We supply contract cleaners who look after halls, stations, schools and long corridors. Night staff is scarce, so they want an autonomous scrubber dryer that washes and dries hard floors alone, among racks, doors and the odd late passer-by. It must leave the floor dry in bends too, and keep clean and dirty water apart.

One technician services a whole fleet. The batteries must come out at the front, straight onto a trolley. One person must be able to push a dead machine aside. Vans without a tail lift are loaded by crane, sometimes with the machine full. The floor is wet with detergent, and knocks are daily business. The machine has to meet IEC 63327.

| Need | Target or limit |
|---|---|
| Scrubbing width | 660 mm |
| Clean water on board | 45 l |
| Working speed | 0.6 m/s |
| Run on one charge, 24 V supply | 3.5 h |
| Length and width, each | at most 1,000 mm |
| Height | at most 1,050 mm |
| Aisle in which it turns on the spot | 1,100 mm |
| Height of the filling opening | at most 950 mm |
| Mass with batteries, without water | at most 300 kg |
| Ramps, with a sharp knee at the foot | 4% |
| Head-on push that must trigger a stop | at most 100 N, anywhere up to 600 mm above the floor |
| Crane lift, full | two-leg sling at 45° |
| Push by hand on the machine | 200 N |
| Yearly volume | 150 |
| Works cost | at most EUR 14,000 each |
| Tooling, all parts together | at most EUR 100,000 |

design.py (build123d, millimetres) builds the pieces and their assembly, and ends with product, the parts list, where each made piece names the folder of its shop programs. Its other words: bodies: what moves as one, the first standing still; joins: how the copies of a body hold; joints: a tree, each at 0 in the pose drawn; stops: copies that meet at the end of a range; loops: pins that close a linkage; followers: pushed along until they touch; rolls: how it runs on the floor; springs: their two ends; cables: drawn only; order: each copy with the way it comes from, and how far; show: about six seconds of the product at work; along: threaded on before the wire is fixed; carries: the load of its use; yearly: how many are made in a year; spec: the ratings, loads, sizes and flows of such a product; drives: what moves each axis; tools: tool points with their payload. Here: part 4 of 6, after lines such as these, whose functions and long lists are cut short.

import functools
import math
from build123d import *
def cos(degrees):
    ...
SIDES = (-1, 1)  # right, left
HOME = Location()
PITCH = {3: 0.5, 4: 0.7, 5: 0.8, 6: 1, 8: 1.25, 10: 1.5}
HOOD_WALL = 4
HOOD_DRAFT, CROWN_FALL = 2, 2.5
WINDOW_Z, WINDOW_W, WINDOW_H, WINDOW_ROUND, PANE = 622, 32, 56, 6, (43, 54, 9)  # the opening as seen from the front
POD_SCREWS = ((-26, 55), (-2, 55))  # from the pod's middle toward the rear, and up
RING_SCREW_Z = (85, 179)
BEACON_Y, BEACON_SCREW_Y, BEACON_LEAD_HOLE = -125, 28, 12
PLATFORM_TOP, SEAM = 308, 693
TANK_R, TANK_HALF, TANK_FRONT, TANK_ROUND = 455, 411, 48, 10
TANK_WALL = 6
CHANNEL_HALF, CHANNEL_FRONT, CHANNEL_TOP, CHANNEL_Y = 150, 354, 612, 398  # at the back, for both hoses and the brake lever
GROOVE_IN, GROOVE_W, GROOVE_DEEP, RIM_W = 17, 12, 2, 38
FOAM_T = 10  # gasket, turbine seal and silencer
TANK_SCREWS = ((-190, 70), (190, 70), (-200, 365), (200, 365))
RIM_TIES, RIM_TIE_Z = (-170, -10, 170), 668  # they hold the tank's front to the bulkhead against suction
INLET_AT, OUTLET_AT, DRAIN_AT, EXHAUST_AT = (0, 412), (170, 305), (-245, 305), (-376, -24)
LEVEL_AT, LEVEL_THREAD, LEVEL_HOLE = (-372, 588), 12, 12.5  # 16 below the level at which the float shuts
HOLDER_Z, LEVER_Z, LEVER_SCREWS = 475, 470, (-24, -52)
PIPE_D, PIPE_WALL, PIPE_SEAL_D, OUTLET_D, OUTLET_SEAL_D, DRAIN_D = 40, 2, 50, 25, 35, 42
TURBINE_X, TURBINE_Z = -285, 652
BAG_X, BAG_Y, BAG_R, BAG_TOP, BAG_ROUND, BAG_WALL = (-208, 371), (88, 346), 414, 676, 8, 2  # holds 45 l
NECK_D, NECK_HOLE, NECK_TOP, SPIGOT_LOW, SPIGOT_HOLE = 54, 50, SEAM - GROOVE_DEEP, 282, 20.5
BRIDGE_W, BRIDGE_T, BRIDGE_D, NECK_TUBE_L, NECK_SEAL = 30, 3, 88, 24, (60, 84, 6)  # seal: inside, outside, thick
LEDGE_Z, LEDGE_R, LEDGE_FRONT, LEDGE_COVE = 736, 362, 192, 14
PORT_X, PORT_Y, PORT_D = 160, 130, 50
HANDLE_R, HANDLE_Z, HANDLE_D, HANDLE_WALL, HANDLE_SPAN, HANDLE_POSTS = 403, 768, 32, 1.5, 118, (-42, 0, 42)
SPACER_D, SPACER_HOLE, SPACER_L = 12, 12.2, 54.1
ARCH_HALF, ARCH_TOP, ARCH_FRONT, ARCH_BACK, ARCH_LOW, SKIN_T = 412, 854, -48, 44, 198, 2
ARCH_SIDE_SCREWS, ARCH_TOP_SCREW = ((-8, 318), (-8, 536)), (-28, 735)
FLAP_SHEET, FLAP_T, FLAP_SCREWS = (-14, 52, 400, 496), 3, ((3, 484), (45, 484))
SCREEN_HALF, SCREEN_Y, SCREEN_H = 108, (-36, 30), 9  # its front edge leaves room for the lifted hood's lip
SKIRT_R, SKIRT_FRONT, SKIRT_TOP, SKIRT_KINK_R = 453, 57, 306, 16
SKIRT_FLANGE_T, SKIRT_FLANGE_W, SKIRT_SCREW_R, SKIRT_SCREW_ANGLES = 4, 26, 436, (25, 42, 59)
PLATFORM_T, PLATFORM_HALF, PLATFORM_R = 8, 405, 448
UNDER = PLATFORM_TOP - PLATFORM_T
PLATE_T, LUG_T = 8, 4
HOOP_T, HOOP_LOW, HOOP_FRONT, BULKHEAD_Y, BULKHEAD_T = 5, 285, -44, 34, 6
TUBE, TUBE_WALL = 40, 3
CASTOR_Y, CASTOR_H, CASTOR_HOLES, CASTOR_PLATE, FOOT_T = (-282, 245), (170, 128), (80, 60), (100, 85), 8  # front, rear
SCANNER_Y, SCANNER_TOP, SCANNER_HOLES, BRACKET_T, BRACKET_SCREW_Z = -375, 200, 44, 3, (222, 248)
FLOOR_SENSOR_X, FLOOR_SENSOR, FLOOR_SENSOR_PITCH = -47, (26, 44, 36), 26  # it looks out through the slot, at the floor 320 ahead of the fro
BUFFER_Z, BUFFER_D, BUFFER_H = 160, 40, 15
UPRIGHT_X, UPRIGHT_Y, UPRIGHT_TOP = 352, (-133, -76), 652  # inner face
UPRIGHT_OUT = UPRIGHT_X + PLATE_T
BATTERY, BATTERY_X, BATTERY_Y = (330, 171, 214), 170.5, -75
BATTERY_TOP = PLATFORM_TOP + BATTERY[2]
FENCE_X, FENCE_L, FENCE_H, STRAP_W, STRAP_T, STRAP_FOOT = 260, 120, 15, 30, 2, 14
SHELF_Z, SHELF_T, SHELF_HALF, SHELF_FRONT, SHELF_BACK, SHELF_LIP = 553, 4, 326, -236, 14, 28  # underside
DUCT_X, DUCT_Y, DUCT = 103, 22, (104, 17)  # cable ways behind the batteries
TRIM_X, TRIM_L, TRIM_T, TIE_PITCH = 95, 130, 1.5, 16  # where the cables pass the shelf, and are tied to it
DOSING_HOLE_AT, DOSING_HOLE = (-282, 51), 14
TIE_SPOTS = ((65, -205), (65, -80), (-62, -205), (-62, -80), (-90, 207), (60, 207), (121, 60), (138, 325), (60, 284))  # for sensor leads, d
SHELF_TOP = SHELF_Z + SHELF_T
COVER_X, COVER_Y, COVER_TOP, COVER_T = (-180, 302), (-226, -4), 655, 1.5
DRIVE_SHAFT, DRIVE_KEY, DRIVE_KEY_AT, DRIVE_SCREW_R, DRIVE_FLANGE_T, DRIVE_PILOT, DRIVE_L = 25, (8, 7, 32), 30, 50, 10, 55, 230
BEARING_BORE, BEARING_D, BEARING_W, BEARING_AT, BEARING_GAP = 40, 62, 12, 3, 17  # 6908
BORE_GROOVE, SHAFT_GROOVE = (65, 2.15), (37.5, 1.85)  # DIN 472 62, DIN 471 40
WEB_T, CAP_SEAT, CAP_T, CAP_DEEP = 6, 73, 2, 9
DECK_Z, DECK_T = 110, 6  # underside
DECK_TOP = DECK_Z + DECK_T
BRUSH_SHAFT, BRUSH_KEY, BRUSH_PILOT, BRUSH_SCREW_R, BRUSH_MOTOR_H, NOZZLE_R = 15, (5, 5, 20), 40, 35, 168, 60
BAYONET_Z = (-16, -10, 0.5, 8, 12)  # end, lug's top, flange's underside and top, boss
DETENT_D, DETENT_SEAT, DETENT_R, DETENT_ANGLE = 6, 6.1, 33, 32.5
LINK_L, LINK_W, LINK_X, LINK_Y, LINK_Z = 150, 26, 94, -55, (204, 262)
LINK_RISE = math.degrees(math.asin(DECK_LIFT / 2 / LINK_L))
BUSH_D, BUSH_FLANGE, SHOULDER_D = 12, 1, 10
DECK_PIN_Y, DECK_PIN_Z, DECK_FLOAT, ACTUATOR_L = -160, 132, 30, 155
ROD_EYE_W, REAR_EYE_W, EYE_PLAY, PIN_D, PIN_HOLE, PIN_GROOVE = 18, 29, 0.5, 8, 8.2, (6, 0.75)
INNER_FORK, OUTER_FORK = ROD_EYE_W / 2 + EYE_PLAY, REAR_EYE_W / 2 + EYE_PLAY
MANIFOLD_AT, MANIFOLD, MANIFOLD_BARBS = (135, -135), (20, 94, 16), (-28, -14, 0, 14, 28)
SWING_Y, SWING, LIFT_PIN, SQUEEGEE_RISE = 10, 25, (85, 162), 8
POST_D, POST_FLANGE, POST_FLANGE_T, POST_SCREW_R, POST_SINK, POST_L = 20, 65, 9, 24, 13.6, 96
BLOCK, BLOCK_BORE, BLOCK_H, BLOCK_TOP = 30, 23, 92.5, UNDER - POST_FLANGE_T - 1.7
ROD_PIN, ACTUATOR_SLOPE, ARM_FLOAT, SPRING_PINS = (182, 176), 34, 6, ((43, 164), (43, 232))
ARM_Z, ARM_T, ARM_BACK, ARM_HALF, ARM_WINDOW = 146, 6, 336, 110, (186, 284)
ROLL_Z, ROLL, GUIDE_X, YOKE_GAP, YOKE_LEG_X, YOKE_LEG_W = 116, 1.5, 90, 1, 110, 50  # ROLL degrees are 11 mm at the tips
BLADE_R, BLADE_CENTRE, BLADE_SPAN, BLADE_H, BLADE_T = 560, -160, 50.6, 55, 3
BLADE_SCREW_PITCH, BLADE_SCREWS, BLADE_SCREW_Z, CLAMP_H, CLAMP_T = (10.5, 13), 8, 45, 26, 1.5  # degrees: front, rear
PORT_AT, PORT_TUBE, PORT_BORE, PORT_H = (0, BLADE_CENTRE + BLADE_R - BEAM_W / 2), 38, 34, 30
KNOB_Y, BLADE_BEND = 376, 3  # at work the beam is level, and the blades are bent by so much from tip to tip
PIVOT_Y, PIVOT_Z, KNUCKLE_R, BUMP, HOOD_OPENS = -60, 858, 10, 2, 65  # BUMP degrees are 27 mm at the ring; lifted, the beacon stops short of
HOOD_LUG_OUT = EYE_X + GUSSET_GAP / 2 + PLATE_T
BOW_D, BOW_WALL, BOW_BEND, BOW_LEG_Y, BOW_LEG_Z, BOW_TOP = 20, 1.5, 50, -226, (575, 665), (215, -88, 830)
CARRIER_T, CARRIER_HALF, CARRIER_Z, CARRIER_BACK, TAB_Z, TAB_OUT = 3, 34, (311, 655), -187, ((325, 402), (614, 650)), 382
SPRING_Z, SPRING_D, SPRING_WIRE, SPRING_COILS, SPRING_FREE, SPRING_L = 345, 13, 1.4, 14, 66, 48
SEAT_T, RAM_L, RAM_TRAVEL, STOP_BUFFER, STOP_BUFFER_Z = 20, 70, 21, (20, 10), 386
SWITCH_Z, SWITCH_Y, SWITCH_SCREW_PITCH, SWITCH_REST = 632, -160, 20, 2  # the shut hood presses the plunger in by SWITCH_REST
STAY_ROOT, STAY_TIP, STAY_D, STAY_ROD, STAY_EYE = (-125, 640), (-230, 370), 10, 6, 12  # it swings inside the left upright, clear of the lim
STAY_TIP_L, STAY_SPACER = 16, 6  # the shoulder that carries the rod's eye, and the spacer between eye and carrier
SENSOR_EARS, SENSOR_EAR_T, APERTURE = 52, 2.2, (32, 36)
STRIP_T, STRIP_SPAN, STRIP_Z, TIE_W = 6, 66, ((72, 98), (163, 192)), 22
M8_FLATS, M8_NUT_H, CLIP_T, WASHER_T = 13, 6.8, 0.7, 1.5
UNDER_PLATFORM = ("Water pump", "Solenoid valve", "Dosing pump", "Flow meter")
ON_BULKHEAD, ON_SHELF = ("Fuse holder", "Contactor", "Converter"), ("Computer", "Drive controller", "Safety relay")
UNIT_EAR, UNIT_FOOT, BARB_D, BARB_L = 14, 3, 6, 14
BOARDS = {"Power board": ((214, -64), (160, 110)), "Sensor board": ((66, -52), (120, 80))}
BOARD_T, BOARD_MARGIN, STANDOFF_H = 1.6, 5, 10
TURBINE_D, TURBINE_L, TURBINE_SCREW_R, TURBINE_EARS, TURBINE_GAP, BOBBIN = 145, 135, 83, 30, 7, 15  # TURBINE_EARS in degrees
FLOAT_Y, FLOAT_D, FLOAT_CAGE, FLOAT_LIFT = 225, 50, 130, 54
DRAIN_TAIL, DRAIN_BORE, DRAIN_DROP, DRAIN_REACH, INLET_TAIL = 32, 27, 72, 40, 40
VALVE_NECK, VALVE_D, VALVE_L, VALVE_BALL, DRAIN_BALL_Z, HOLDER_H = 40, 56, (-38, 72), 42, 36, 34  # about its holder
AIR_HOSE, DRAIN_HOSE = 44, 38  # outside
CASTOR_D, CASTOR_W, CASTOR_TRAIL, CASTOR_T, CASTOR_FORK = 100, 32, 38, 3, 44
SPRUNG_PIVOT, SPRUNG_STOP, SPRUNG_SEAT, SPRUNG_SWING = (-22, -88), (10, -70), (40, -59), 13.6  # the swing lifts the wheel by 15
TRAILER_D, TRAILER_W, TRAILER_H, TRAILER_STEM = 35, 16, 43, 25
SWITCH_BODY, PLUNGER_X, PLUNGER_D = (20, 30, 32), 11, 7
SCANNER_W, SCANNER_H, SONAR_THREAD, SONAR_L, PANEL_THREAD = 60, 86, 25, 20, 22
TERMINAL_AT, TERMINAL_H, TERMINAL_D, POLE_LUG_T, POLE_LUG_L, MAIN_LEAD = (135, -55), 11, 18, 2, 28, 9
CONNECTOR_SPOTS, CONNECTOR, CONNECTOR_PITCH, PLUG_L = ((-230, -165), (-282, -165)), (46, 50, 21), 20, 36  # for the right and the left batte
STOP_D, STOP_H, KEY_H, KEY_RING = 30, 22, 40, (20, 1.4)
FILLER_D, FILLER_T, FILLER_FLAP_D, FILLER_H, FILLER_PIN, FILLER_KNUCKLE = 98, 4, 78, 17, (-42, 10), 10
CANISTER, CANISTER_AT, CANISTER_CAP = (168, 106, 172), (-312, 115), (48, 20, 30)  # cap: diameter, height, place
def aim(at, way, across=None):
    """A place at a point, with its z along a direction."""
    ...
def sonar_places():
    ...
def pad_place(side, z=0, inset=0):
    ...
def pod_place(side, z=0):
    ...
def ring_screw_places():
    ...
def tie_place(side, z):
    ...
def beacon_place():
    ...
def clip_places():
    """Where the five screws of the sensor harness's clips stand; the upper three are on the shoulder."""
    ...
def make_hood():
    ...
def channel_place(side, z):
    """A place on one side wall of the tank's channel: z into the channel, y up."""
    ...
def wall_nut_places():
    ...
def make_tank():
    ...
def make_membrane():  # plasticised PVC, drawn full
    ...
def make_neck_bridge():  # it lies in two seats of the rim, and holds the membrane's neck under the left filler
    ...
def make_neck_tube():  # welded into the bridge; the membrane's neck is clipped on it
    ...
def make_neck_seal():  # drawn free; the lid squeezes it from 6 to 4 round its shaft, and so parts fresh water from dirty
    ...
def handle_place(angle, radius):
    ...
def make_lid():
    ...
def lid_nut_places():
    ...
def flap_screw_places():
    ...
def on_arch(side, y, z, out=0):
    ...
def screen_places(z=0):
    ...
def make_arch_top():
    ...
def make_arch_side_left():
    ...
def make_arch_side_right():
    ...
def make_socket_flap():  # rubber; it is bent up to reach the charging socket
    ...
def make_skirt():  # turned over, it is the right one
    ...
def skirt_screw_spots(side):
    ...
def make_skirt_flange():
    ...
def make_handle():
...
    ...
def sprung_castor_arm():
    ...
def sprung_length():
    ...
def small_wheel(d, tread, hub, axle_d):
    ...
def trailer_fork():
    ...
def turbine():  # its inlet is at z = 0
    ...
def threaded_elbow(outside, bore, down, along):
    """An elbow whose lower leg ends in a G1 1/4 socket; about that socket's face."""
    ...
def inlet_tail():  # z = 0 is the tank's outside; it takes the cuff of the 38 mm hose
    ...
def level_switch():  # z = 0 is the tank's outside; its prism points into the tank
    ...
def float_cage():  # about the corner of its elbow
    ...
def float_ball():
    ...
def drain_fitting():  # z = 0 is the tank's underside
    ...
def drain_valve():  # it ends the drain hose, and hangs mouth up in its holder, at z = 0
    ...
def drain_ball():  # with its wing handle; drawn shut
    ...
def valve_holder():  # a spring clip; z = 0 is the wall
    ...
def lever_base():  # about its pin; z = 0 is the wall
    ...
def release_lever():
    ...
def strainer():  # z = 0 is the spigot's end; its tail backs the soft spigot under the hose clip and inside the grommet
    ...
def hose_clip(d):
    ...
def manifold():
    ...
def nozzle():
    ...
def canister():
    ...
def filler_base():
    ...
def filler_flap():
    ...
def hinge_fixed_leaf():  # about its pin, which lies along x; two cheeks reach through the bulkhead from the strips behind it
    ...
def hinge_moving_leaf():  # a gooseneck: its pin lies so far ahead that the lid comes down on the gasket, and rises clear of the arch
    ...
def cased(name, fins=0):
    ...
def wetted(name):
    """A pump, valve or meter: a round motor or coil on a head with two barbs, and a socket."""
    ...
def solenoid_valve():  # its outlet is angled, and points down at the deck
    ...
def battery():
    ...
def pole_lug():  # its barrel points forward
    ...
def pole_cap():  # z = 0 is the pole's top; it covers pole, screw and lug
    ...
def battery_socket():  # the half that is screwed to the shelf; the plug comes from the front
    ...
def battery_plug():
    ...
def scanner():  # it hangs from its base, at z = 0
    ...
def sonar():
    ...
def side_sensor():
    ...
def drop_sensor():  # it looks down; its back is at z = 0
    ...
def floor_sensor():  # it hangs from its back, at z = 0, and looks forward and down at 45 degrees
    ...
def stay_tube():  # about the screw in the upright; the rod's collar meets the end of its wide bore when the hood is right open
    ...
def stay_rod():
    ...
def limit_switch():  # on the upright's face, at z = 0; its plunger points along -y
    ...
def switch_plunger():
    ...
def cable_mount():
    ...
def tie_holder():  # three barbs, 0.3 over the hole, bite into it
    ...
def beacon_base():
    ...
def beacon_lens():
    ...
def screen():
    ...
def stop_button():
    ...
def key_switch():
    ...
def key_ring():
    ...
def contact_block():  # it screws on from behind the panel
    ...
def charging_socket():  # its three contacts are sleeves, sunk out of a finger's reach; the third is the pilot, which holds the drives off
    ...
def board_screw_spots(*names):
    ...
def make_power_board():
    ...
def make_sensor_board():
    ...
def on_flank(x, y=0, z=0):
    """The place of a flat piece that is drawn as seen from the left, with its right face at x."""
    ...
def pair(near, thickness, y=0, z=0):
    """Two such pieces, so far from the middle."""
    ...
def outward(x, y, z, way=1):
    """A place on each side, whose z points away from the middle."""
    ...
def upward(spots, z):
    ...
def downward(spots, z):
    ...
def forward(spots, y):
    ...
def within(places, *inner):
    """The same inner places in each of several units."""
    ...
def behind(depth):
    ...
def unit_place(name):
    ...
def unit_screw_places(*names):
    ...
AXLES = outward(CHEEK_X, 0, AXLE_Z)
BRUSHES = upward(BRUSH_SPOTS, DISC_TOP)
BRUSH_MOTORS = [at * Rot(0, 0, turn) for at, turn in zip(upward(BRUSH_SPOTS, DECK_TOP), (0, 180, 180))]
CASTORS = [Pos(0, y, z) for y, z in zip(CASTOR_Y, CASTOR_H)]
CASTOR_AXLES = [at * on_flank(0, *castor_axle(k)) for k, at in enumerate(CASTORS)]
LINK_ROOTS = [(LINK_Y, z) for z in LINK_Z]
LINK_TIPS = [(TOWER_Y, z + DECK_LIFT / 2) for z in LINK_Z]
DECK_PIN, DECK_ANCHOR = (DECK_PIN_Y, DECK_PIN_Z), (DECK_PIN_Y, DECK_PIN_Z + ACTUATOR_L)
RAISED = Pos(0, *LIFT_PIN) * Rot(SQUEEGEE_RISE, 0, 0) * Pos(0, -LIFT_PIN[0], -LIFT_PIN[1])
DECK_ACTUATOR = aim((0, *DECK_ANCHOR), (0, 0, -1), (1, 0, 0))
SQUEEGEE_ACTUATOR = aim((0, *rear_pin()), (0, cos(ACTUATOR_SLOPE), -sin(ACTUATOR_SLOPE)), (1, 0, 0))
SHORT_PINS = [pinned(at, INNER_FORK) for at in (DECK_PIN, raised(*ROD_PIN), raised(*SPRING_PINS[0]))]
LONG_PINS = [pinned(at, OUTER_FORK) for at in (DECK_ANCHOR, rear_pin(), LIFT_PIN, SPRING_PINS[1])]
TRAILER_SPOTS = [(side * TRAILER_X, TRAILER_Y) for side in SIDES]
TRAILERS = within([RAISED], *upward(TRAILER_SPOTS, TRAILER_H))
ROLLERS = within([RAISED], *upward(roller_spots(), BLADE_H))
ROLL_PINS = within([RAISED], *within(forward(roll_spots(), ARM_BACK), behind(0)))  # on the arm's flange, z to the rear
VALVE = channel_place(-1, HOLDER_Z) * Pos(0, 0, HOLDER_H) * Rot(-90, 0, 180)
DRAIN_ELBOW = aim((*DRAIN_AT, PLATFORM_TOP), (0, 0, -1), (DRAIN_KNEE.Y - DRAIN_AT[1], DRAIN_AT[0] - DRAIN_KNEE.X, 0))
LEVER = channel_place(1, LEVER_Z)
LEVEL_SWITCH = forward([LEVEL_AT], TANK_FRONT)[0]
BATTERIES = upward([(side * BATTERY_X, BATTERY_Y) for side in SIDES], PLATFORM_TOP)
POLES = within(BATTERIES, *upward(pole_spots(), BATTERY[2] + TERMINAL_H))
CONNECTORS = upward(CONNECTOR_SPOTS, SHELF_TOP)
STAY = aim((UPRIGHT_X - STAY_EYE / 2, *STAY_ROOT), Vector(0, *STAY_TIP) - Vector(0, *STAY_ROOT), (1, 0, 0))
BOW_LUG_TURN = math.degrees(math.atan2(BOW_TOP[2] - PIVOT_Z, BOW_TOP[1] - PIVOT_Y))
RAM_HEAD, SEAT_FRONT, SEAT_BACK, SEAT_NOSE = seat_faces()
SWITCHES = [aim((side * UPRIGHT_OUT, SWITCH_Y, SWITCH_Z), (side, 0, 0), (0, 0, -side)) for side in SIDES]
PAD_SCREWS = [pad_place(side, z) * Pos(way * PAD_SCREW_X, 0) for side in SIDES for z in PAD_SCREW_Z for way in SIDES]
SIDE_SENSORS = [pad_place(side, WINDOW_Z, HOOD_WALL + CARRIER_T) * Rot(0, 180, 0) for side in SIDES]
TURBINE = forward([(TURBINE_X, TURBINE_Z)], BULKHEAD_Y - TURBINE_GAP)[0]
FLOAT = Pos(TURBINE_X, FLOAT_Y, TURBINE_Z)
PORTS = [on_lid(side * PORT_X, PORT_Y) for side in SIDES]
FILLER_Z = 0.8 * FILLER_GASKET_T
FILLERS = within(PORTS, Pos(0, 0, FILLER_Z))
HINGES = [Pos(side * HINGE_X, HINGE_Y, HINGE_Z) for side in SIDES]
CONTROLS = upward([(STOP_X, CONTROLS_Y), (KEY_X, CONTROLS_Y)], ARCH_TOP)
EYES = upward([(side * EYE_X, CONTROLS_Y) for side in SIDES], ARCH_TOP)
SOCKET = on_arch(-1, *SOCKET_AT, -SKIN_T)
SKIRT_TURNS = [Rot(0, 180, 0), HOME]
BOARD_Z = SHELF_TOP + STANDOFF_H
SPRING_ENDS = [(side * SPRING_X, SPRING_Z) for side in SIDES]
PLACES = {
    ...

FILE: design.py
    "Cap screw": within(AXLES, Pos(0, 0, CAP_SEAT + CAP_DEEP)),
    # castors
    "Sprung castor plate": CASTORS[:1],
    "Sprung castor fork": CASTORS[:1],
    "Sprung castor arm": CASTORS[:1],
    "Sprung castor spring": [CASTORS[0] * Pos(0, *SPRUNG_SEAT)],
    "Sprung castor wheel": CASTOR_AXLES[:1],
    "Castor plate": CASTORS[1:],
    "Castor fork": CASTORS[1:],
    "Castor wheel": CASTOR_AXLES[1:],
    "Castor screw": within(CASTORS, *downward(grid(*CASTOR_HOLES), -CASTOR_T)),
    # brush deck
    "Deck plate": [Pos(0, 0, DECK_Z)],
    "Deck tower": pair(LINK_X - PLATE_T, PLATE_T),
    "Deck lug": pair(INNER_FORK, LUG_T, *DECK_PIN),
    "Link": [at * Rot(0, 0, 180 - LINK_RISE) for root in LINK_ROOTS for at in pair(LINK_X + BUSH_FLANGE, PLATE_T, *root)],
    "Link bush": [at for end in LINK_ROOTS + LINK_TIPS for at in outward(LINK_X + BUSH_FLANGE, *end, -1)],
    "Link screw": [at for end in LINK_ROOTS + LINK_TIPS for at in outward(LINK_X + 10, *end)],
    "Link nut": [at for end in LINK_ROOTS + LINK_TIPS for at in outward(LINK_X - PLATE_T, *end, -1)],
    "Brush gearmotor": BRUSH_MOTORS,
    "Brush motor screw": downward(brush_screw_spots(), DECK_Z),
    "Brush shaft": BRUSHES,
    "Brush key": within(BRUSHES, brush_key_place()),
    "Brush hub": BRUSHES,
    "Detent": within(BRUSHES, *upward(circle_of(DETENT_R, 3, start=DETENT_ANGLE), BAYONET_Z[2])),
    "Hub washer": within(BRUSHES, behind(-BAYONET_Z[0])),
    "Hub screw": within(BRUSHES, behind(WASHER_T - BAYONET_Z[0])),
    "Brush disc": BRUSHES,
    "Bristles": BRUSHES,
    "Manifold": upward([MANIFOLD_AT], DECK_TOP),
    "Manifold screw": upward(manifold_screw_spots(), DECK_TOP + MANIFOLD[2]),
    "Nozzle": upward(nozzle_spots(), DECK_TOP),
    "Actuator case": [DECK_ACTUATOR, SQUEEGEE_ACTUATOR],
    "Actuator rod": [DECK_ACTUATOR, SQUEEGEE_ACTUATOR],
    "Short pin": [head for head, _ in SHORT_PINS],
    "Long pin": [head for head, _ in LONG_PINS],
    "Pin clip": [clip for _, clip in SHORT_PINS + LONG_PINS],
    # squeegee
    "Swing post": [Pos(0, SWING_Y, UNDER - POST_FLANGE_T)],
    "Post screw": downward(post_screw_spots((0, SWING_Y)), UNDER - POST_FLANGE_T),
    "Swing block": [Pos(0, SWING_Y, BLOCK_TOP - BLOCK_H)],
    "Swing bush": [Pos(0, SWING_Y, BLOCK_TOP), *downward([(0, SWING_Y)], BLOCK_TOP - BLOCK_H)],
    "Swing plate": pair(OUTER_FORK, LUG_T),
    "Swing washer": downward([(0, SWING_Y)], UNDER - POST_FLANGE_T - POST_L),
    "Swing screw": downward([(0, SWING_Y)], UNDER - POST_FLANGE_T - POST_L - WASHER_T),
    "Swing buffer": outward(TUBE / 2, CASTOR_Y[1], BUFFER_Z),
    "Squeegee arm": [RAISED],
    "Arm cheek": within([RAISED], *pair(INNER_FORK, LUG_T)),
    "Arm bush": outward(INNER_FORK + LUG_T, *LIFT_PIN),
    "Squeegee spring": [aim(squeegee_spring_ends()[0], squeegee_spring_ends()[1] - squeegee_spring_ends()[0])],
    "Squeegee yoke": [RAISED],
    "Yoke bush": [ROLL_PINS[1] * Pos(0, 0, YOKE_GAP)],
    "Yoke washer": ROLL_PINS + within(ROLL_PINS, Pos(0, 0, YOKE_GAP + ARM_T + 0.05)),
    "Yoke screw": within(ROLL_PINS, Pos(0, 0, 2 * YOKE_GAP + ARM_T)),
    "Yoke nut": within(ROLL_PINS, behind(ARM_T)),
    "Squeegee beam": [RAISED],
    "Front blade": [RAISED],
    "Rear blade": [RAISED],
    "Front clamp strip": [RAISED],
    "Rear clamp strip": [RAISED],
    "Blade screw": within([RAISED], *blade_places(False, BLADE_T + CLAMP_T), *blade_places(True, BLADE_T + CLAMP_T)),
    "Hose port": [RAISED * Pos(*PORT_AT, BLADE_H)],
    "Guard roller": ROLLERS,
    "Roller washer": within(ROLLERS, Pos(0, 0, 25 - 1.6)),
    "Roller screw": within(ROLLERS, Pos(0, 0, 25)),
    "Hand knob": within([RAISED], *upward([(side * YOKE_LEG_X, KNOB_Y) for side in SIDES], BLADE_H + ARM_T)),
    "Trailer bar": within([RAISED], *upward([(x, 0) for x, _ in TRAILER_SPOTS], BLADE_H)),
    "Bar screw": within([RAISED], *upward(trailer_screw_spots(), BLADE_H + ARM_T)),
    "Trailer fork": TRAILERS,
    "Trailer wheel": within(TRAILERS, on_flank(0, 0, TRAILER_D / 2 - TRAILER_H)),
    "Trailer nut": within([RAISED], *downward(TRAILER_SPOTS, BLADE_H), *upward(TRAILER_SPOTS, BLADE_H + ARM_T)),
    # tank
    "Tank": [HOME],
    "Tank rivet nut": downward(TANK_SCREWS, PLATFORM_TOP) + wall_nut_places(),
    "Tank screw": downward(TANK_SCREWS, UNDER),
    "Rim spacer": forward(rim_tie_spots(), TANK_FRONT),
    "Rim screw": forward(rim_tie_spots(), BULKHEAD_Y),
    "Gasket": [Pos(0, 0, SEAM - GROOVE_DEEP)],
    "Membrane": [HOME],
    "Neck bridge": [Pos(0, 0, NECK_TOP)],
    "Neck tube": [Pos(PORT_X, PORT_Y, NECK_TOP + BRIDGE_T - NECK_TUBE_L)],
    "Neck clip": [Pos(PORT_X, PORT_Y, BAG_TOP + 2)],
    "Neck seal": [Pos(PORT_X, PORT_Y, NECK_TOP + BRIDGE_T)],
    "Outlet grommet": downward([OUTLET_AT], PLATFORM_TOP),
    "Pipe grommet": forward([(TURBINE_X, TURBINE_Z)], TANK_FRONT),
    "Strainer": upward([OUTLET_AT], SPIGOT_LOW),
    "Hose clip": upward([OUTLET_AT], SPIGOT_LOW + 7),
    "Inlet tail": upward([INLET_AT], CHANNEL_TOP),
    "Inlet elbow": [Pos(*INLET_AT, CHANNEL_TOP + TANK_WALL) * Rot(0, 0, 90)],
    "Level switch": [LEVEL_SWITCH],
    "Level nut": [LEVEL_SWITCH * behind(TANK_WALL)],
    "Float cage": [FLOAT],
    "Float ball": [FLOAT * Pos(0, 0, 3 + FLOAT_D / 2 - FLOAT_CAGE)],
    "Drain fitting": upward([DRAIN_AT], PLATFORM_TOP),
    "Drain elbow": [DRAIN_ELBOW],
    "Drain valve": [VALVE],
    "Drain ball": [VALVE * Pos(0, 0, DRAIN_BALL_Z)],
    "Valve holder": [channel_place(-1, HOLDER_Z)],
    "Lever base": [LEVER],
    "Release lever": [LEVER],
    "Channel screw": within(wall_nut_places()[len(RIM_TIES):], Pos(0, 0, 4)),
    "Canister": upward([CANISTER_AT], PLATFORM_TOP),
    "Hose grommet": upward([DOSING_HOLE_AT], PLATFORM_TOP),
    "Water pump": [unit_place("Water pump")],
    "Solenoid valve": [unit_place("Solenoid valve")],
    "Dosing pump": [unit_place("Dosing pump")],
    "Flow meter": [unit_place("Flow meter")],
    "Exhaust grommet": upward([EXHAUST_AT], PLATFORM_TOP),
    "Turbine": [TURBINE],
    "Turbine seal": [TURBINE * Pos(0, 0, -FOAM_T)],
    "Silencer": [TURBINE * Pos(0, 0, 26)],
    "Turbine mount": forward(turbine_screw_spots(), BULKHEAD_Y),
    "Turbine screw": forward(turbine_screw_spots(), BULKHEAD_Y - BOBBIN - UNIT_FOOT),
    # lid
    "Lid": [HOME],
    "Lid rivet nut": lid_nut_places(),
    "Hinge fixed leaf": HINGES,
    "Hinge moving leaf": HINGES,
    "Lid screw": within(lid_nut_places()[:-len(HANDLE_POSTS)], Pos(0, 0, 4)),
    "Hinge screw": forward(hinge_screw_spots(), BULKHEAD_Y),
    "Handle": [Pos(0, 0, HANDLE_Z)],
    "Handle plug": [handle_place(side * HANDLE_SPAN / 2, HANDLE_R) * Rot(0, side * 90, 0) for side in SIDES],
    "Handle spacer": [handle_place(angle, LEDGE_R) for angle in HANDLE_POSTS],
    "Handle screw": [handle_place(angle, HANDLE_R + HANDLE_D / 2) for angle in HANDLE_POSTS],
    "Filler rivet nut": flap_screw_places(),
    "Filler gasket": PORTS,
    "Filler base": FILLERS,
    "Filler flap": FILLERS,
    "Filler screw": within(flap_screw_places(), Pos(0, 0, FILLER_Z + FILLER_T)),
    # supply and electronics
    "Battery": BATTERIES,
    "Pole lug": POLES,
    "Pole screw": within(POLES, Pos(0, 0, POLE_LUG_T)),
    "Pole cap": POLES,
    "Battery socket": CONNECTORS,
    "Battery plug": CONNECTORS,
    "Connector screw": upward(connector_screw_spots(), SHELF_TOP + CONNECTOR[2]),
    "Battery pad": upward([(side * BATTERY_X, BATTERY_Y) for side in SIDES], BATTERY_TOP),
    "Battery strap": [Pos(side * BATTERY_X, 0) for side in SIDES],
    "Strap screw": upward(map(strap_foot, SIDES), PLATFORM_TOP + STRAP_T),
    "Fuse holder": [unit_place("Fuse holder")],
    "Contactor": [unit_place("Contactor")],
    "Converter": [unit_place("Converter")],
    "Computer": [unit_place("Computer")],
    "Drive controller": [unit_place("Drive controller")],
    "Safety relay": [unit_place("Safety relay")],
    "Unit screw": unit_screw_places(*UNDER_PLATFORM, *ON_BULKHEAD),
    "Duct grommet": upward([(side * DUCT_X, DUCT_Y) for side in SIDES], PLATFORM_TOP),
    "Tie holder": downward(TIE_SPOTS, UNDER),
    "Edge trim": upward([(side * TRIM_X, SHELF_BACK) for side in SIDES], SHELF_Z),
    "Shelf": [HOME],
    "Shelf screw": shelf_screw_places(),
    "Electronics screw": unit_screw_places(*ON_SHELF),
    "Standoff": upward(board_screw_spots(*BOARDS), SHELF_TOP),
    "Power board": upward([BOARDS["Power board"][0]], BOARD_Z),
    "Sensor board": upward([BOARDS["Sensor board"][0]], BOARD_Z),
    "Board screw": upward(board_screw_spots(*BOARDS), BOARD_Z + BOARD_T),
    "Electronics cover": [HOME],
    "Cover screw": upward(cover_screw_spots(), SHELF_TOP + COVER_T),
    "Scanner bracket": [HOME],
    "Bracket screw": forward([(0, z) for z in BRACKET_SCREW_Z], CASTOR_Y[0] - TUBE / 2 - BRACKET_T),
    "Scanner": [Pos(0, SCANNER_Y, SCANNER_TOP)],
    "Floor sensor": [Pos(FLOOR_SENSOR_X, SCANNER_Y, SCANNER_TOP)],
    "Scanner screw": upward(scanner_screw_spots() + floor_sensor_screw_spots(), SCANNER_TOP + BRACKET_T),
    # arch and skirts
    "Arch top": [HOME],
    "Arch side right": pair(ARCH_HALF - SKIN_T, SKIN_T)[:1],
    "Arch side left": pair(ARCH_HALF - SKIN_T, SKIN_T)[1:],
    "Arch screw": [on_arch(side, *spot) for side in SIDES for spot in (*ARCH_SIDE_SCREWS, ARCH_TOP_SCREW)],
    "Charging socket": [SOCKET],
    "Socket nut": [SOCKET * behind(HOOP_T)],
    "Socket flap": pair(ARCH_HALF, FLAP_T)[:1],
    "Flap screw": [on_arch(-1, *spot, FLAP_T) for spot in FLAP_SCREWS],
    "Flap nut": [on_arch(-1, *FLAP_SCREWS[1]) * behind(SKIN_T)],
    "Screen": [Pos(0, sum(SCREEN_Y) / 2, ARCH_TOP)],
    "Screen screw": within(screen_places(ARCH_TOP), behind(SKIN_T + HOOP_T)),
    "Lifting eye": EYES,
    "Eye bolt": EYES,
    "Eye nut": within(EYES, behind(SKIN_T + HOOP_T)),
    "Stop button": CONTROLS[:1],
    "Key switch": CONTROLS[1:],
    "Key ring": [CONTROLS[1] * Pos(0, 0, KEY_H - 6) * Rot(55, 0, 0) * Pos(0, 0, -1.7 - KEY_RING[0] / 2) * Rot(90, 0, 0)],
    "Contact block": within(CONTROLS, behind(SKIN_T)),
    "Skirt": within([Pos(0, 0, (SKIRT_TOP + ARCH_LOW) / 2)], *SKIRT_TURNS),
    "Skirt flange": within([Pos(0, 0, UNDER - SKIRT_FLANGE_T / 2)], *SKIRT_TURNS),
    "Skirt screw": downward(skirt_screw_spots(-1) + skirt_screw_spots(1), UNDER - SKIRT_FLANGE_T),
    # bumper and hood
    "Limit switch": SWITCHES,
    "Switch plunger": SWITCHES,
    "Switch screw": within(SWITCHES, *[Pos(side * SWITCH_SCREW_PITCH / 2, 0, SWITCH_BODY[0]) for side in SIDES]),
    "Ram bush": [at for end in SPRING_ENDS for at in (forward([end], SEAT_FRONT)[0], forward([end], SEAT_BACK)[0] * behind(0))],
    "Bumper spring": forward(SPRING_ENDS, RAM_HEAD + SPRING_L),
    "Spring guide": forward(SPRING_ENDS, RAM_HEAD + SPRING_L - RAM_TRAVEL),
    "Ram screw": forward(SPRING_ENDS, RAM_HEAD),
    "Ram nut": within(forward(SPRING_ENDS, RAM_HEAD + RAM_L), behind(0)),
    "Stop buffer": forward([(x, STOP_BUFFER_Z) for x, _ in SPRING_ENDS], SEAT_NOSE),
    "Carrier right": [HOME],
    "Carrier left": [HOME],
    "Bow": [HOME],
    "Bow plug": [aim(bow_corners()[end], (0, 0, -1)) for end in (0, -1)],
    "Bow lug": [at * Rot(0, 0, BOW_LUG_TURN) for at in pair(HOOD_LUG_OUT + BUSH_FLANGE, CARRIER_T, PIVOT_Y, PIVOT_Z)],
    "Carrier bush": outward(HOOD_LUG_OUT + BUSH_FLANGE, PIVOT_Y, PIVOT_Z, -1),
    "Carrier screw": outward(HOOD_LUG_OUT + 5, PIVOT_Y, PIVOT_Z),
    "Carrier nut": outward(HOOD_LUG_OUT - PLATE_T, PIVOT_Y, PIVOT_Z, -1),
    "Stay tube": [STAY],
    "Stay rod": [STAY],
    "Stay screw": outward(UPRIGHT_X - STAY_EYE, *STAY_ROOT, -1)[1:],
    "Stay spacer": outward(UPRIGHT_OUT - CARRIER_T, *STAY_TIP, -1)[1:],
    "Stay tip screw": outward(UPRIGHT_OUT - CARRIER_T - STAY_TIP_L, *STAY_TIP, -1)[1:],
    "Stay nut": outward(UPRIGHT_OUT, *STAY_TIP)[1:],
    "Hood rivet nut": within(PAD_SCREWS, Pos(0, 0, -HOOD_WALL)),
    "Side sensor": SIDE_SENSORS,
    "Side sensor screw": within(SIDE_SENSORS, *[Pos(side * SENSOR_EARS / 2, 0, SENSOR_EAR_T) for side in SIDES]),
    "Window": [pad_place(side, WINDOW_Z, HOOD_WALL) for side in SIDES],
    "Hood": [HOME],
    "Hood screw": PAD_SCREWS,
    "Lower strip": [HOME],
    "Upper strip": [HOME],
    "Ring tie": [tie_place(side, RING_SCREW_Z[0]) * Pos(0, 0, -HOOD_WALL * cos(HOOD_DRAFT) - STRIP_T) for side in SIDES],
    "Ring screw": ring_screw_places() + [tie_place(side, z) for side in SIDES for z in RING_SCREW_Z],
    "Cable mount": within(clip_places(), Pos(0, 0, -HOOD_WALL - 0.1)),
    "Mount screw": clip_places(),
    "Sonar": sonar_places(),
    "Sonar nut": within(sonar_places(), behind(HOOD_WALL)),
    "Drop sensor": [pod_place(side, POD_SCREWS[0][1]) * Pos(side * (POD_SCREWS[0][0] + POD_SCREWS[1][0]) / 2, 0, -HOOD_WALL) for side in SIDES],
    "Pod screw": [pod_place(side, z) * Pos(side * x, 0) for side in SIDES for x, z in POD_SCREWS],
    "Beacon base": [beacon_place()],
    "Beacon lens": [beacon_place()],
    "Beacon screw": within([beacon_place()], *downward([(0, side * BEACON_SCREW_Y) for side in SIDES], -HOOD_WALL)),
}


def placed(name, piece):
    return [at * piece for at in PLACES[name]]


if __name__ == "__main__":
    assembly = Compound(children=[
        *placed("Platform", make_platform()),  # Platform
        *placed("Cheek", make_cheek()),  # Cheek
        *placed("Cross beam", make_cross_beam()),  # Cross beam
        *placed("Front post", make_front_post()),  # Front post
        *placed("Rear post", make_rear_post()),  # Rear post
        *placed("Castor foot", make_castor_foot()),  # Castor foot
        *placed("Bulkhead", make_bulkhead()),  # Bulkhead
        *placed("Hoop", make_hoop()),  # Hoop
        *placed("Eye gusset", make_eye_gusset()),  # Eye gusset
        *placed("Hood lug", make_hood_lug()),  # Hood lug
        *placed("Link hanger", make_link_hanger()),  # Link hanger
        *placed("Actuator lug", make_actuator_lug()),  # Actuator lug
        *placed("Upright", make_upright()),  # Upright
        *placed("Spring seat", make_spring_seat()),  # Spring seat
        *placed("Fence", make_fence()),  # Fence
        *placed("Bearing housing", make_bearing_housing()),  # Bearing housing
        *placed("Bearing inner ring", bearing_inner_ring()),  # Bearing inner ring
        *placed("Bearing outer ring", bearing_outer_ring()),  # Bearing outer ring
        *placed("Bearing spacer", ring(BEARING_BORE + 0.02, BEARING_BORE + 5, BEARING_GAP)),  # Bearing spacer
        *placed("Bore circlip", open_ring(BEARING_D - 7, BORE_GROOVE[0], 2, 12)),  # Bore circlip

        *placed("Hub circlip", open_ring(SHAFT_GROOVE[0], BEARING_BORE + 6.5, 1.75, 4)),  # Hub circlip
        *placed("Hub seal", shaft_seal()),  # Hub seal
        *placed("Wheel hub", make_wheel_hub()),  # Wheel hub
        *placed("Drive gearmotor", drive_gearmotor()),  # Drive gearmotor
        *placed("Drive shaft", drive_shaft()),  # Drive shaft
        *placed("Drive key", parallel_key(*DRIVE_KEY)),  # Drive key
        *placed("Drive screw", cap_screw(8, 30)),  # Drive screw
        *placed("Wheel rim", wheel_rim()),  # Wheel rim
        *placed("Tyre", tyre()),  # Tyre
        *placed("Wheel screw", button_screw(8, 14)),  # Wheel screw
        *placed("Wheel cap", make_wheel_cap()),  # Wheel cap
        *placed("Cap screw", button_screw(6, 12)),  # Cap screw
        *placed("Sprung castor plate", castor_plate()),  # Sprung castor plate
        *placed("Sprung castor fork", sprung_castor_fork()),  # Sprung castor fork
        *placed("Sprung castor arm", sprung_castor_arm()),  # Sprung castor arm
        *placed("Sprung castor spring", coil(24, 3.5, sprung_length())),  # Sprung castor spring
        *placed("Sprung castor wheel", small_wheel(CASTOR_D, CASTOR_W, CASTOR_FORK - 0.4, 10)),  # Sprung castor wheel
        *placed("Castor plate", castor_plate()),  # Castor plate
        *placed("Castor fork", castor_fork()),  # Castor fork
        *placed("Castor wheel", small_wheel(CASTOR_D, CASTOR_W, CASTOR_FORK - 0.4, 10)),  # Castor wheel
        *placed("Castor screw", button_screw(8, 12)),  # Castor screw
        *placed("Deck plate", make_deck_plate()),  # Deck plate
        *placed("Deck tower", make_deck_tower()),  # Deck tower
        *placed("Deck lug", make_deck_lug()),  # Deck lug
        *placed("Link", make_link()),  # Link
        *placed("Link bush", flanged_bush(SHOULDER_D, BUSH_D, 9, 18, BUSH_FLANGE)),  # Link bush
        *placed("Link screw", shoulder_screw(SHOULDER_D, 10)),  # Link screw
        *placed("Link nut", nut(8, M8_FLATS, 4)),  # Link nut
        *placed("Brush gearmotor", brush_gearmotor()),  # Brush gearmotor
        *placed("Brush motor screw", button_screw(6, 16)),  # Brush motor screw
        *placed("Brush shaft", brush_shaft()),  # Brush shaft
        *placed("Brush key", parallel_key(*BRUSH_KEY)),  # Brush key
        *placed("Brush hub", make_brush_hub()),  # Brush hub
        *placed("Detent", detent()),  # Detent
        *placed("Hub washer", ring(6.4, 25, WASHER_T)),  # Hub washer
        *placed("Hub screw", button_screw(6, 12)),  # Hub screw
        *placed("Brush disc", brush_disc()),  # Brush disc
        *placed("Bristles", bristles()),  # Bristles
        *placed("Manifold", manifold()),  # Manifold
        *placed("Manifold screw", cap_screw(4, 20)),  # Manifold screw
        *placed("Nozzle", nozzle()),  # Nozzle
        *placed("Actuator case", actuator_case()),  # Actuator case
        *placed("Actuator rod", actuator_rod()),  # Actuator rod
        *placed("Short pin", make_short_pin()),  # Short pin
        *placed("Long pin", make_long_pin()),  # Long pin
        *placed("Pin clip", open_ring(PIN_GROOVE[0], 12, CLIP_T, 5.2)),  # Pin clip
        *placed("Swing post", make_swing_post()),  # Swing post
        *placed("Post screw", countersunk_screw(6, 16)),  # Post screw
        *placed("Swing block", make_swing_block()),  # Swing block
        *placed("Swing bush", flanged_bush(POST_D, BLOCK_BORE, 16.5, 30, 1.5)),  # Swing bush
        *placed("Swing plate", make_swing_plate()),  # Swing plate
        *placed("Swing washer", ring(8.4, 30, WASHER_T)),  # Swing washer
        *placed("Swing screw", button_screw(8, 16)),  # Swing screw
        *placed("Swing buffer", rubber_buffer(BUFFER_D, BUFFER_H, 6, 12)),  # Swing buffer
        *placed("Squeegee arm", make_squeegee_arm()),  # Squeegee arm
        *placed("Arm cheek", make_arm_cheek()),  # Arm cheek
        *placed("Arm bush", flanged_bush(PIN_D, 10, 5, 15, BUSH_FLANGE)),  # Arm bush
        *placed("Squeegee spring", make_squeegee_spring()),  # Squeegee spring
        *placed("Squeegee yoke", make_squeegee_yoke()),  # Squeegee yoke
        *placed("Yoke bush", ring(SHOULDER_D + 0.05, BUSH_D, ARM_T)),  # Yoke bush
        *placed("Yoke washer", ring(SHOULDER_D + 0.2, 22, YOKE_GAP - 0.05)),  # Yoke washer
        *placed("Yoke screw", shoulder_screw(SHOULDER_D, 2 * YOKE_GAP + ARM_T)),  # Yoke screw
        *placed("Yoke nut", nut(8, M8_FLATS, 4)),  # Yoke nut
        *placed("Squeegee beam", make_squeegee_beam()),  # Squeegee beam
        *placed("Front blade", make_front_blade()),  # Front blade
        *placed("Rear blade", make_rear_blade()),  # Rear blade
        *placed("Front clamp strip", make_front_clamp_strip()),  # Front clamp strip
        *placed("Rear clamp strip", make_rear_clamp_strip()),  # Rear clamp strip
        *placed("Blade screw", button_screw(5, 12)),  # Blade screw
        *placed("Hose port", make_hose_port()),  # Hose port
        *placed("Guard roller", make_guard_roller()),  # Guard roller
        *placed("Roller washer", ring(8.4, 16, 1.6)),  # Roller washer
        *placed("Roller screw", shoulder_screw(8, 25)),  # Roller screw
        *placed("Hand knob", star_knob()),  # Hand knob
        *placed("Trailer bar", make_trailer_bar()),  # Trailer bar
        *placed("Bar screw", button_screw(6, 16)),  # Bar screw
        *placed("Trailer fork", trailer_fork()),  # Trailer fork
        *placed("Trailer wheel", small_wheel(TRAILER_D, TRAILER_W, TRAILER_W + 1.6, 5)),  # Trailer wheel
        *placed("Trailer nut", nut(8, M8_FLATS, M8_NUT_H)),  # Trailer nut
        *placed("Tank", make_tank()),  # Tank
        *placed("Tank rivet nut", rivet_nut(6)),  # Tank rivet nut
        *placed("Tank screw", button_screw(6, 20)),  # Tank screw
        *placed("Rim spacer", ring(6.4, 16, TANK_FRONT - BULKHEAD_Y - BULKHEAD_T)),  # Rim spacer
        *placed("Rim screw", button_screw(6, 25)),  # Rim screw
        *placed("Gasket", make_gasket()),  # Gasket
        *placed("Membrane", make_membrane()),  # Membrane
        *placed("Neck bridge", make_neck_bridge()),  # Neck bridge
        *placed("Neck tube", make_neck_tube()),  # Neck tube
        *placed("Neck clip", hose_clip(NECK_D)),  # Neck clip
        *placed("Neck seal", make_neck_seal()),  # Neck seal
        *placed("Outlet grommet", pipe_grommet(OUTLET_D, OUTLET_SEAL_D)),  # Outlet grommet
        *placed("Pipe grommet", pipe_grommet(PIPE_D, PIPE_SEAL_D)),  # Pipe grommet
        *placed("Strainer", strainer()),  # Strainer
        *placed("Hose clip", hose_clip(OUTLET_D)),  # Hose clip
        *placed("Inlet tail", inlet_tail()),  # Inlet tail
        *placed("Inlet elbow", threaded_elbow(AIR_HOSE, PORT_BORE, 38, 44)),  # Inlet elbow
        *placed("Level switch", level_switch()),  # Level switch
        *placed("Level nut", nut(LEVEL_THREAD, 17, 4)),  # Level nut
        *placed("Float cage", float_cage()),  # Float cage
        *placed("Float ball", float_ball()),  # Float ball
        *placed("Drain fitting", drain_fitting()),  # Drain fitting
        *placed("Drain elbow", threaded_elbow(DRAIN_TAIL + 0.2, DRAIN_BORE, DRAIN_DROP, DRAIN_REACH)),  # Drain elbow
        *placed("Drain valve", drain_valve()),  # Drain valve
        *placed("Drain ball", drain_ball()),  # Drain ball
        *placed("Valve holder", valve_holder()),  # Valve holder
        *placed("Lever base", lever_base()),  # Lever base
        *placed("Release lever", release_lever()),  # Release lever
        *placed("Channel screw", button_screw(6, 16)),  # Channel screw
        *placed("Canister", canister()),  # Canister
        *placed("Hose grommet", pipe_grommet(8, DOSING_HOLE, PLATFORM_T)),  # Hose grommet
        *placed("Water pump", wetted("Water pump")),  # Water pump
        *placed("Solenoid valve", solenoid_valve()),  # Solenoid valve
        *placed("Dosing pump", wetted("Dosing pump")),  # Dosing pump
        *placed("Flow meter", wetted("Flow meter")),  # Flow meter
        *placed("Exhaust grommet", pipe_grommet(AIR_HOSE, PIPE_SEAL_D, PLATFORM_T)),  # Exhaust grommet
        *placed("Turbine", turbine()),  # Turbine
        *placed("Turbine seal", make_turbine_seal()),  # Turbine seal
        *placed("Silencer", make_silencer()),  # Silencer
        *placed("Turbine mount", rubber_buffer(BOBBIN, BOBBIN, 4, 8, 6)),  # Turbine mount
        *placed("Turbine screw", button_screw(4, 8)),  # Turbine screw
        *placed("Lid", make_lid()),  # Lid
        *placed("Lid rivet nut", rivet_nut(6)),  # Lid rivet nut
        *placed("Hinge fixed leaf", hinge_fixed_leaf()),  # Hinge fixed leaf
        *placed("Hinge moving leaf", hinge_moving_leaf()),  # Hinge moving leaf
        *placed("Lid screw", button_screw(6, 16)),  # Lid screw
        *placed("Hinge screw", button_screw(6, 12)),  # Hinge screw
        *placed("Handle", make_handle()),  # Handle
        *placed("Handle plug", tube_plug(HANDLE_D, HANDLE_WALL)),  # Handle plug
        *placed("Handle spacer", ring(6.4, SPACER_D, SPACER_L)),  # Handle spacer
        *placed("Handle screw", button_screw(6, 70)),  # Handle screw
        *placed("Filler rivet nut", rivet_nut(4)),  # Filler rivet nut
        *placed("Filler gasket", make_filler_gasket()),  # Filler gasket
        *placed("Filler base", filler_base()),  # Filler base
        *placed("Filler flap", filler_flap()),  # Filler flap
        *placed("Filler screw", button_screw(4, 16)),  # Filler screw
        *placed("Battery", battery()),  # Battery
        *placed("Pole lug", pole_lug()),  # Pole lug
        *placed("Pole screw", button_screw(8, 12)),  # Pole screw
        *placed("Pole cap", pole_cap()),  # Pole cap
        *placed("Battery socket", battery_socket()),  # Battery socket
        *placed("Battery plug", battery_plug()),  # Battery plug
        *placed("Connector screw", cap_screw(4, 25)),  # Connector screw
        *placed("Battery pad", make_battery_pad()),  # Battery pad
        *placed("Battery strap", make_battery_strap()),  # Battery strap
        *placed("Strap screw", button_screw(6, 8)),  # Strap screw
        *placed("Fuse holder", cased("Fuse holder")),  # Fuse holder
        *placed("Contactor", cased("Contactor")),  # Contactor
        *placed("Converter", cased("Converter", 12)),  # Converter
        *placed("Computer", cased("Computer", 14)),  # Computer
        *placed("Drive controller", cased("Drive controller", 10)),  # Drive controller
        *placed("Safety relay", cased("Safety relay")),  # Safety relay
        *placed("Unit screw", button_screw(4, 10)),  # Unit screw
        *placed("Duct grommet", duct_grommet()),  # Duct grommet
        *placed("Tie holder", tie_holder()),  # Tie holder
        *placed("Edge trim", edge_trim()),  # Edge trim
        *placed("Shelf", make_shelf()),  # Shelf
        *placed("Shelf screw", button_screw(6, 10)),  # Shelf screw
        *placed("Electronics screw", button_screw(4, 8)),  # Electronics screw
        *placed("Standoff", standoff()),  # Standoff
        *placed("Power board", make_power_board()),  # Power board
        *placed("Sensor board", make_sensor_board()),  # Sensor board
        *placed("Board screw", button_screw(3, 6)),  # Board screw
        *placed("Electronics cover", make_electronics_cover()),  # Electronics cover
        *placed("Cover screw", button_screw(4, 6)),  # Cover screw
        *placed("Scanner bracket", make_scanner_bracket()),  # Scanner bracket
        *placed("Bracket screw", button_screw(6, 12)),  # Bracket screw
        *placed("Scanner", scanner()),  # Scanner
        *placed("Floor sensor", floor_sensor()),  # Floor sensor
        *placed("Scanner screw", button_screw(4, 10)),  # Scanner screw
        *placed("Arch top", make_arch_top()),  # Arch top
        *placed("Arch side right", make_arch_side_right()),  # Arch side right
        *placed("Arch side left", make_arch_side_left()),  # Arch side left
        *placed("Arch screw", button_screw(5, 8)),  # Arch screw
        *placed("Charging socket", charging_socket()),  # Charging socket
        *placed("Socket nut", nut(PANEL_THREAD, 27, 5)),  # Socket nut
        *placed("Socket flap", make_socket_flap()),  # Socket flap
        *placed("Flap screw", button_screw(4, 10)),  # Flap screw
        *placed("Flap nut", nut(4, 7, 3.2)),  # Flap nut
        *placed("Screen", screen()),  # Screen
        *placed("Screen screw", button_screw(4, 12)),  # Screen screw
        *placed("Lifting eye", lifting_eye()),  # Lifting eye
        *placed("Eye bolt", eye_bolt()),  # Eye bolt
        *placed("Eye nut", lock_nut(8, M8_FLATS, M8_NUT_H, 2.4)),  # Eye nut
        *placed("Stop button", stop_button()),  # Stop button
        *placed("Key switch", key_switch()),  # Key switch
        *placed("Key ring", key_ring()),  # Key ring
        *placed("Contact block", contact_block()),  # Contact block
        *placed("Skirt", make_skirt()),  # Skirt
        *placed("Skirt flange", make_skirt_flange()),  # Skirt flange
        *placed("Skirt screw", button_screw(6, 10)),  # Skirt screw
        *placed("Limit switch", limit_switch()),  # Limit switch
        *placed("Switch plunger", switch_plunger()),  # Switch plunger
        *placed("Switch screw", cap_screw(4, 25)),  # Switch screw
        *placed("Ram bush", flanged_bush(PIN_D, 10, 5, 15, BUSH_FLANGE)),  # Ram bush
        *placed("Bumper spring", make_bumper_spring()),  # Bumper spring
        *placed("Spring guide", ring(8.2, 10, SPRING_L - RAM_TRAVEL)),  # Spring guide
        *placed("Ram screw", shoulder_screw(8, RAM_L)),  # Ram screw
        *placed("Ram nut", lock_nut(6, 10, 5.2, 1.8)),  # Ram nut
        *placed("Stop buffer", rubber_buffer(*STOP_BUFFER, 6, 12)),  # Stop buffer
        *placed("Carrier right", make_carrier_right()),  # Carrier right
        *placed("Carrier left", make_carrier_left()),  # Carrier left
        *placed("Bow", make_bow()),  # Bow
        *placed("Bow plug", tube_plug(BOW_D, BOW_WALL)),  # Bow plug
        *placed("Bow lug", make_bow_lug()),  # Bow lug
        *placed("Carrier bush", flanged_bush(SHOULDER_D, BUSH_D, 4, 18, 0.5)),  # Carrier bush
        *placed("Carrier screw", shoulder_screw(SHOULDER_D, 5)),  # Carrier screw
        *placed("Carrier nut", nut(8, M8_FLATS, 4)),  # Carrier nut
        *placed("Stay tube", stay_tube()),  # Stay tube
        *placed("Stay rod", stay_rod()),  # Stay rod
        *placed("Stay screw", shoulder_screw(8, STAY_EYE)),  # Stay screw
        *placed("Stay spacer", ring(8.2, 14, STAY_SPACER)),  # Stay spacer
        *placed("Stay tip screw", shoulder_screw(8, STAY_TIP_L)),  # Stay tip screw
        *placed("Stay nut", lock_nut(6, 10, 5.2, 1.8)),  # Stay nut
        *placed("Hood rivet nut", rivet_nut(5)),  # Hood rivet nut
        *placed("Side sensor", side_sensor()),  # Side sensor
        *placed("Side sensor screw", button_screw(3, 5)),  # Side sensor screw
        *placed("Window", make_window()),  # Window
        *placed("Hood", make_hood()),  # Hood
        *placed("Hood screw", button_screw(5, 16)),  # Hood screw
        *placed("Lower strip", make_lower_strip()),  # Lower strip
        *placed("Upper strip", make_upper_strip()),  # Upper strip
        *placed("Ring tie", make_ring_tie()),  # Ring tie
        *placed("Ring screw", button_screw(5, 10)),  # Ring screw
        *placed("Cable mount", cable_mount()),  # Cable mount
        *placed("Mount screw", button_screw(5, 10)),  # Mount screw
        *placed("Sonar", sonar()),  # Sonar
        *placed("Sonar nut", nut(SONAR_THREAD, 28, 4)),  # Sonar nut
        *placed("Drop sensor", drop_sensor()),  # Drop sensor
        *placed("Pod screw", button_screw(3, 8)),  # Pod screw
        *placed("Beacon base", beacon_base()),  # Beacon base
        *placed("Beacon lens", beacon_lens()),  # Beacon lens
        *placed("Beacon screw", button_screw(4, 12)),  # Beacon screw
    ])


# Words for the lists below
def every(*names):
    return [f"{name}-{k + 1}" for name in names for k in range(len(PLACES[name]))]


def share(k, count, *names):
    """The copies that belong to the k-th of so many like units."""
    return [copy for name in names for copy in every(name)[k * len(PLACES[name]) // count:(k + 1) * len(PLACES[name]) // count]]


def joined(name, other, how):
    """Each copy with the copy of the other piece that it belongs to."""
    return [[copy, every(other)[k * len(PLACES[other]) // len(PLACES[name])], how] for k, copy in enumerate(every(name))]


def point(place, *local):
    return [round(v, 3) + 0 for v in (place * Pos(*local)).position] if local else point(place, 0, 0, 0)


def way_of(place, *local):
    return [round(v, 5) + 0 for v in (place * Pos(*(local or (0, 0, 1)))).position - place.position]


def place_of(copy):
    name, number = copy.rsplit("-", 1)
    return PLACES[name][int(number) - 1]


def put(copies, way=None, travel=60, **words):
    copies = [copies] if isinstance(copies, str) else copies
    return [{"put": copies, **({"from": list(way), "travel": travel} if way else {}), **words}]


def axial(copies, travel=30, sense=1, then=()):
    """Steps for copies that each come along their own axis; those that come the same way go in together. then: the moves that bring them there."""
    ways = {}
    for copy in every(copies) if isinstance(copies, str) else copies:
        ways.setdefault(tuple(way_of(place_of(copy), 0, 0, sense)), []).append(copy)
    return [step for way, batch in ways.items() for step in (put(batch, path=[[travel * v for v in way], *then]) if then else put(batch, way, travel))]


def group(name, *steps):
    return [{"group": name, "steps": [step for run in steps for step in run]}]


def hinge(name, on, at, axis, moves=None, **words):
    return {"name": name, "type": "hinge", "on": on, "moves": moves or name, "at": list(at), "axis": list(axis), **words}


def slide(name, on, moves, at, axis, travel, start=0, **words):
    return {"name": name, "type": "slide", "on": on, "moves": moves, "at": list(at), "axis": list(axis), "range": [start, travel], **words}


def made(material, finish, *names, **words):
    return {name: {"folder": name.lower().replace(" ", "_"), "material": material, "finish": finish, **words} for name in names}


def standard(size, *names, **words):
    return {name: {"bought": size, "finish": "stainless steel", **words} for name in names}


def bought(what, material, finish, grams, *threads, **words):
    return {"bought": what, "material": material, "finish": finish, "grams": grams, **({"threads": list(threads)} if threads else {}), **words}


def thread(male, d, start, end, spot=(0, 0), pitch=None):
    return {"male": male, "d": d, "pitch": pitch or PITCH[d], "from": [*spot, start], "to": [*spot, end]}


X, Y, Z, MINUS_X, MINUS_Y, MINUS_Z = (1, 0, 0), (0, 1, 0), (0, 0, 1), (-1, 0, 0), (0, -1, 0), (0, 0, -1)
HANDS, BRUSH_NAMES, CASTOR_NAMES = ("right", "left"), ("right brush", "left brush", "middle brush"), ("front castor", "rear castor")
LINK_NAMES = [f"{tier} {hand} link" for tier in ("lower", "upper") for hand in HANDS]
SQUEEGEE_STROKE = round(math.dist(ROD_PIN, rear_pin()) - ACTUATOR_L, 2)
RED, GREY, BLACK, FRAME_PAINT = "#d21e16 plastic", "#8d9094 paint", "black plastic", "black paint"

DRIVE_MOTOR = "planetary gear motor 24 V 200 W, 80:1, 32 N m, with spring-applied brake, hand release and 500-pulse encoder"
BRUSH_MOTOR = "gear motor 24 V 150 W, 15:1, 5.5 N m at 200 rpm, IP65"
ACTUATOR = "electric linear actuator 24 V 30 W, 750 N, 10 mm/s, stroke 50, self-locking, with adjustable end switches"
BEARING = "ball bearing 6908-2RS, 40 x 62 x 12"
WHEEL = "drive wheel 280 x 48, non-slip rubber on a cast rim, 200 kg"
CASTOR = "sealed swivel castor for wet floors, 100 x 32, polyurethane, 128 high, 150 kg"
SPRUNG_CASTOR = "spring-loaded swivel castor for guided vehicles, 100 x 32, polyurethane, 170 high, 15 mm travel from 400 N, 150 kg"
TRAILER = "fixed castor 35 x 16, stem M8 x 25, 25 kg"
BRUSH = "disc brush 240, polypropylene, three-lug bayonet, lipped water ring"
FLOAT_VALVE = "float shut-off valve DN40 with ball and cage"
BALL_VALVE = "PP ball valve DN 25, wing handle, hose tail 32"
BRAKE_LEVER = "hand lever for two Bowden cables, with a detent at each end and a sealed switch that opens as it leaves its rest"
BATTERY_CONNECTOR = "battery connector, 2 poles, 120 A, keyed and finger-proof"
TORQUE_HINGE = "concealed gooseneck torque hinge, 10 N m, with opening stop, for M6"
LID_STAY = "telescopic lid stay, stroke 190; it runs free, latches at full length and lets go when lifted again"
SWIVEL_EYE = "swivel lifting eye M8 with long thread 20, grade 10, turns 360 degrees, working load 300 kg in any direction"
FILLER = "filler neck 44 with hinged, sealing flap"
SWITCH = "limit switch, plunger, 11 mm travel, 24 V 3 A; 1 NO closes at 1 mm, 1 NC opens positively at 4 mm"
BEACON = "LED beacon 24 V 3 W, red"

PIECES = {
    **made("ABS", RED, "Hood", "Wheel cap"),
    **made("HDPE", "#b81a20 plastic", "Tank", "Lid"),
    **made("PVC", "#4a7fb5 plastic", "Membrane"),
    **made("mild steel S235", FRAME_PAINT, "Platform", "Cheek", "Cross beam", "Front post", "Rear post", "Castor foot", "Bulkhead", "Hoop", "Eye gusset", "Hood lug",
           "Link hanger", "Actuator lug", "Upright", "Spring seat", "Fence"),
    **made("steel DC01", GREY, "Arch top", "Arch side right", "Arch side left", "Skirt"),
    **made("mild steel S235", GREY, "Skirt flange"),
    **made("steel DC01", FRAME_PAINT, "Battery strap", "Scanner bracket", "Shelf", "Electronics cover"),
    **made("aluminium 5052-H32", "aluminium", "Lower strip", "Upper strip", "Ring tie", "Squeegee beam"),
    **made("aluminium 6061-T6", "aluminium", "Bearing housing", "Brush hub", "Hose port"),
    **made("mild steel S235", FRAME_PAINT, "Deck plate", "Deck tower", "Deck lug"),
    **made("stainless steel 304", "stainless steel", "Wheel hub", "Link", "Short pin", "Long pin", "Swing post", "Swing block", "Swing plate", "Squeegee arm", "Arm cheek", "Squeegee yoke", "Trailer bar",
           "Front clamp strip", "Rear clamp strip", "Handle", "Neck bridge", "Neck tube", "Carrier right", "Carrier left", "Bow", "Bow lug", "Squeegee spring", "Bumper spring"),
    **made("rubber NR", "#7a1c1c rubber", "Front blade", "Rear blade"),
    **made("rubber EPDM", "#b01c22 rubber", "Socket flap"),
    **made("rubber EPDM", "black rubber", "Battery pad", "Filler gasket"),
    **made("foam", "black rubber", "Gasket", "Neck seal", "Turbine seal", "Silencer"),
    **made("acetal (POM)", "#23262e plastic", "Guard roller"),
    **made("acrylic", "#dfe6ea plastic", "Window"),
    **made("FR4", "green plastic", "Power board", "Sensor board"),
    **standard("ISO7380 M3x5", "Side sensor screw"),
    **standard("ISO7380 M3x6", "Board screw"),
    **standard("ISO7380 M3x8", "Pod screw"),
    **standard("ISO7380 M4x6", "Cover screw"),
    **standard("ISO7380 M4x8", "Turbine screw", "Electronics screw"),
    **standard("ISO7380 M4x10", "Scanner screw", "Unit screw", "Flap screw"),
    **standard("ISO7380 M4x12", "Screen screw", "Beacon screw"),
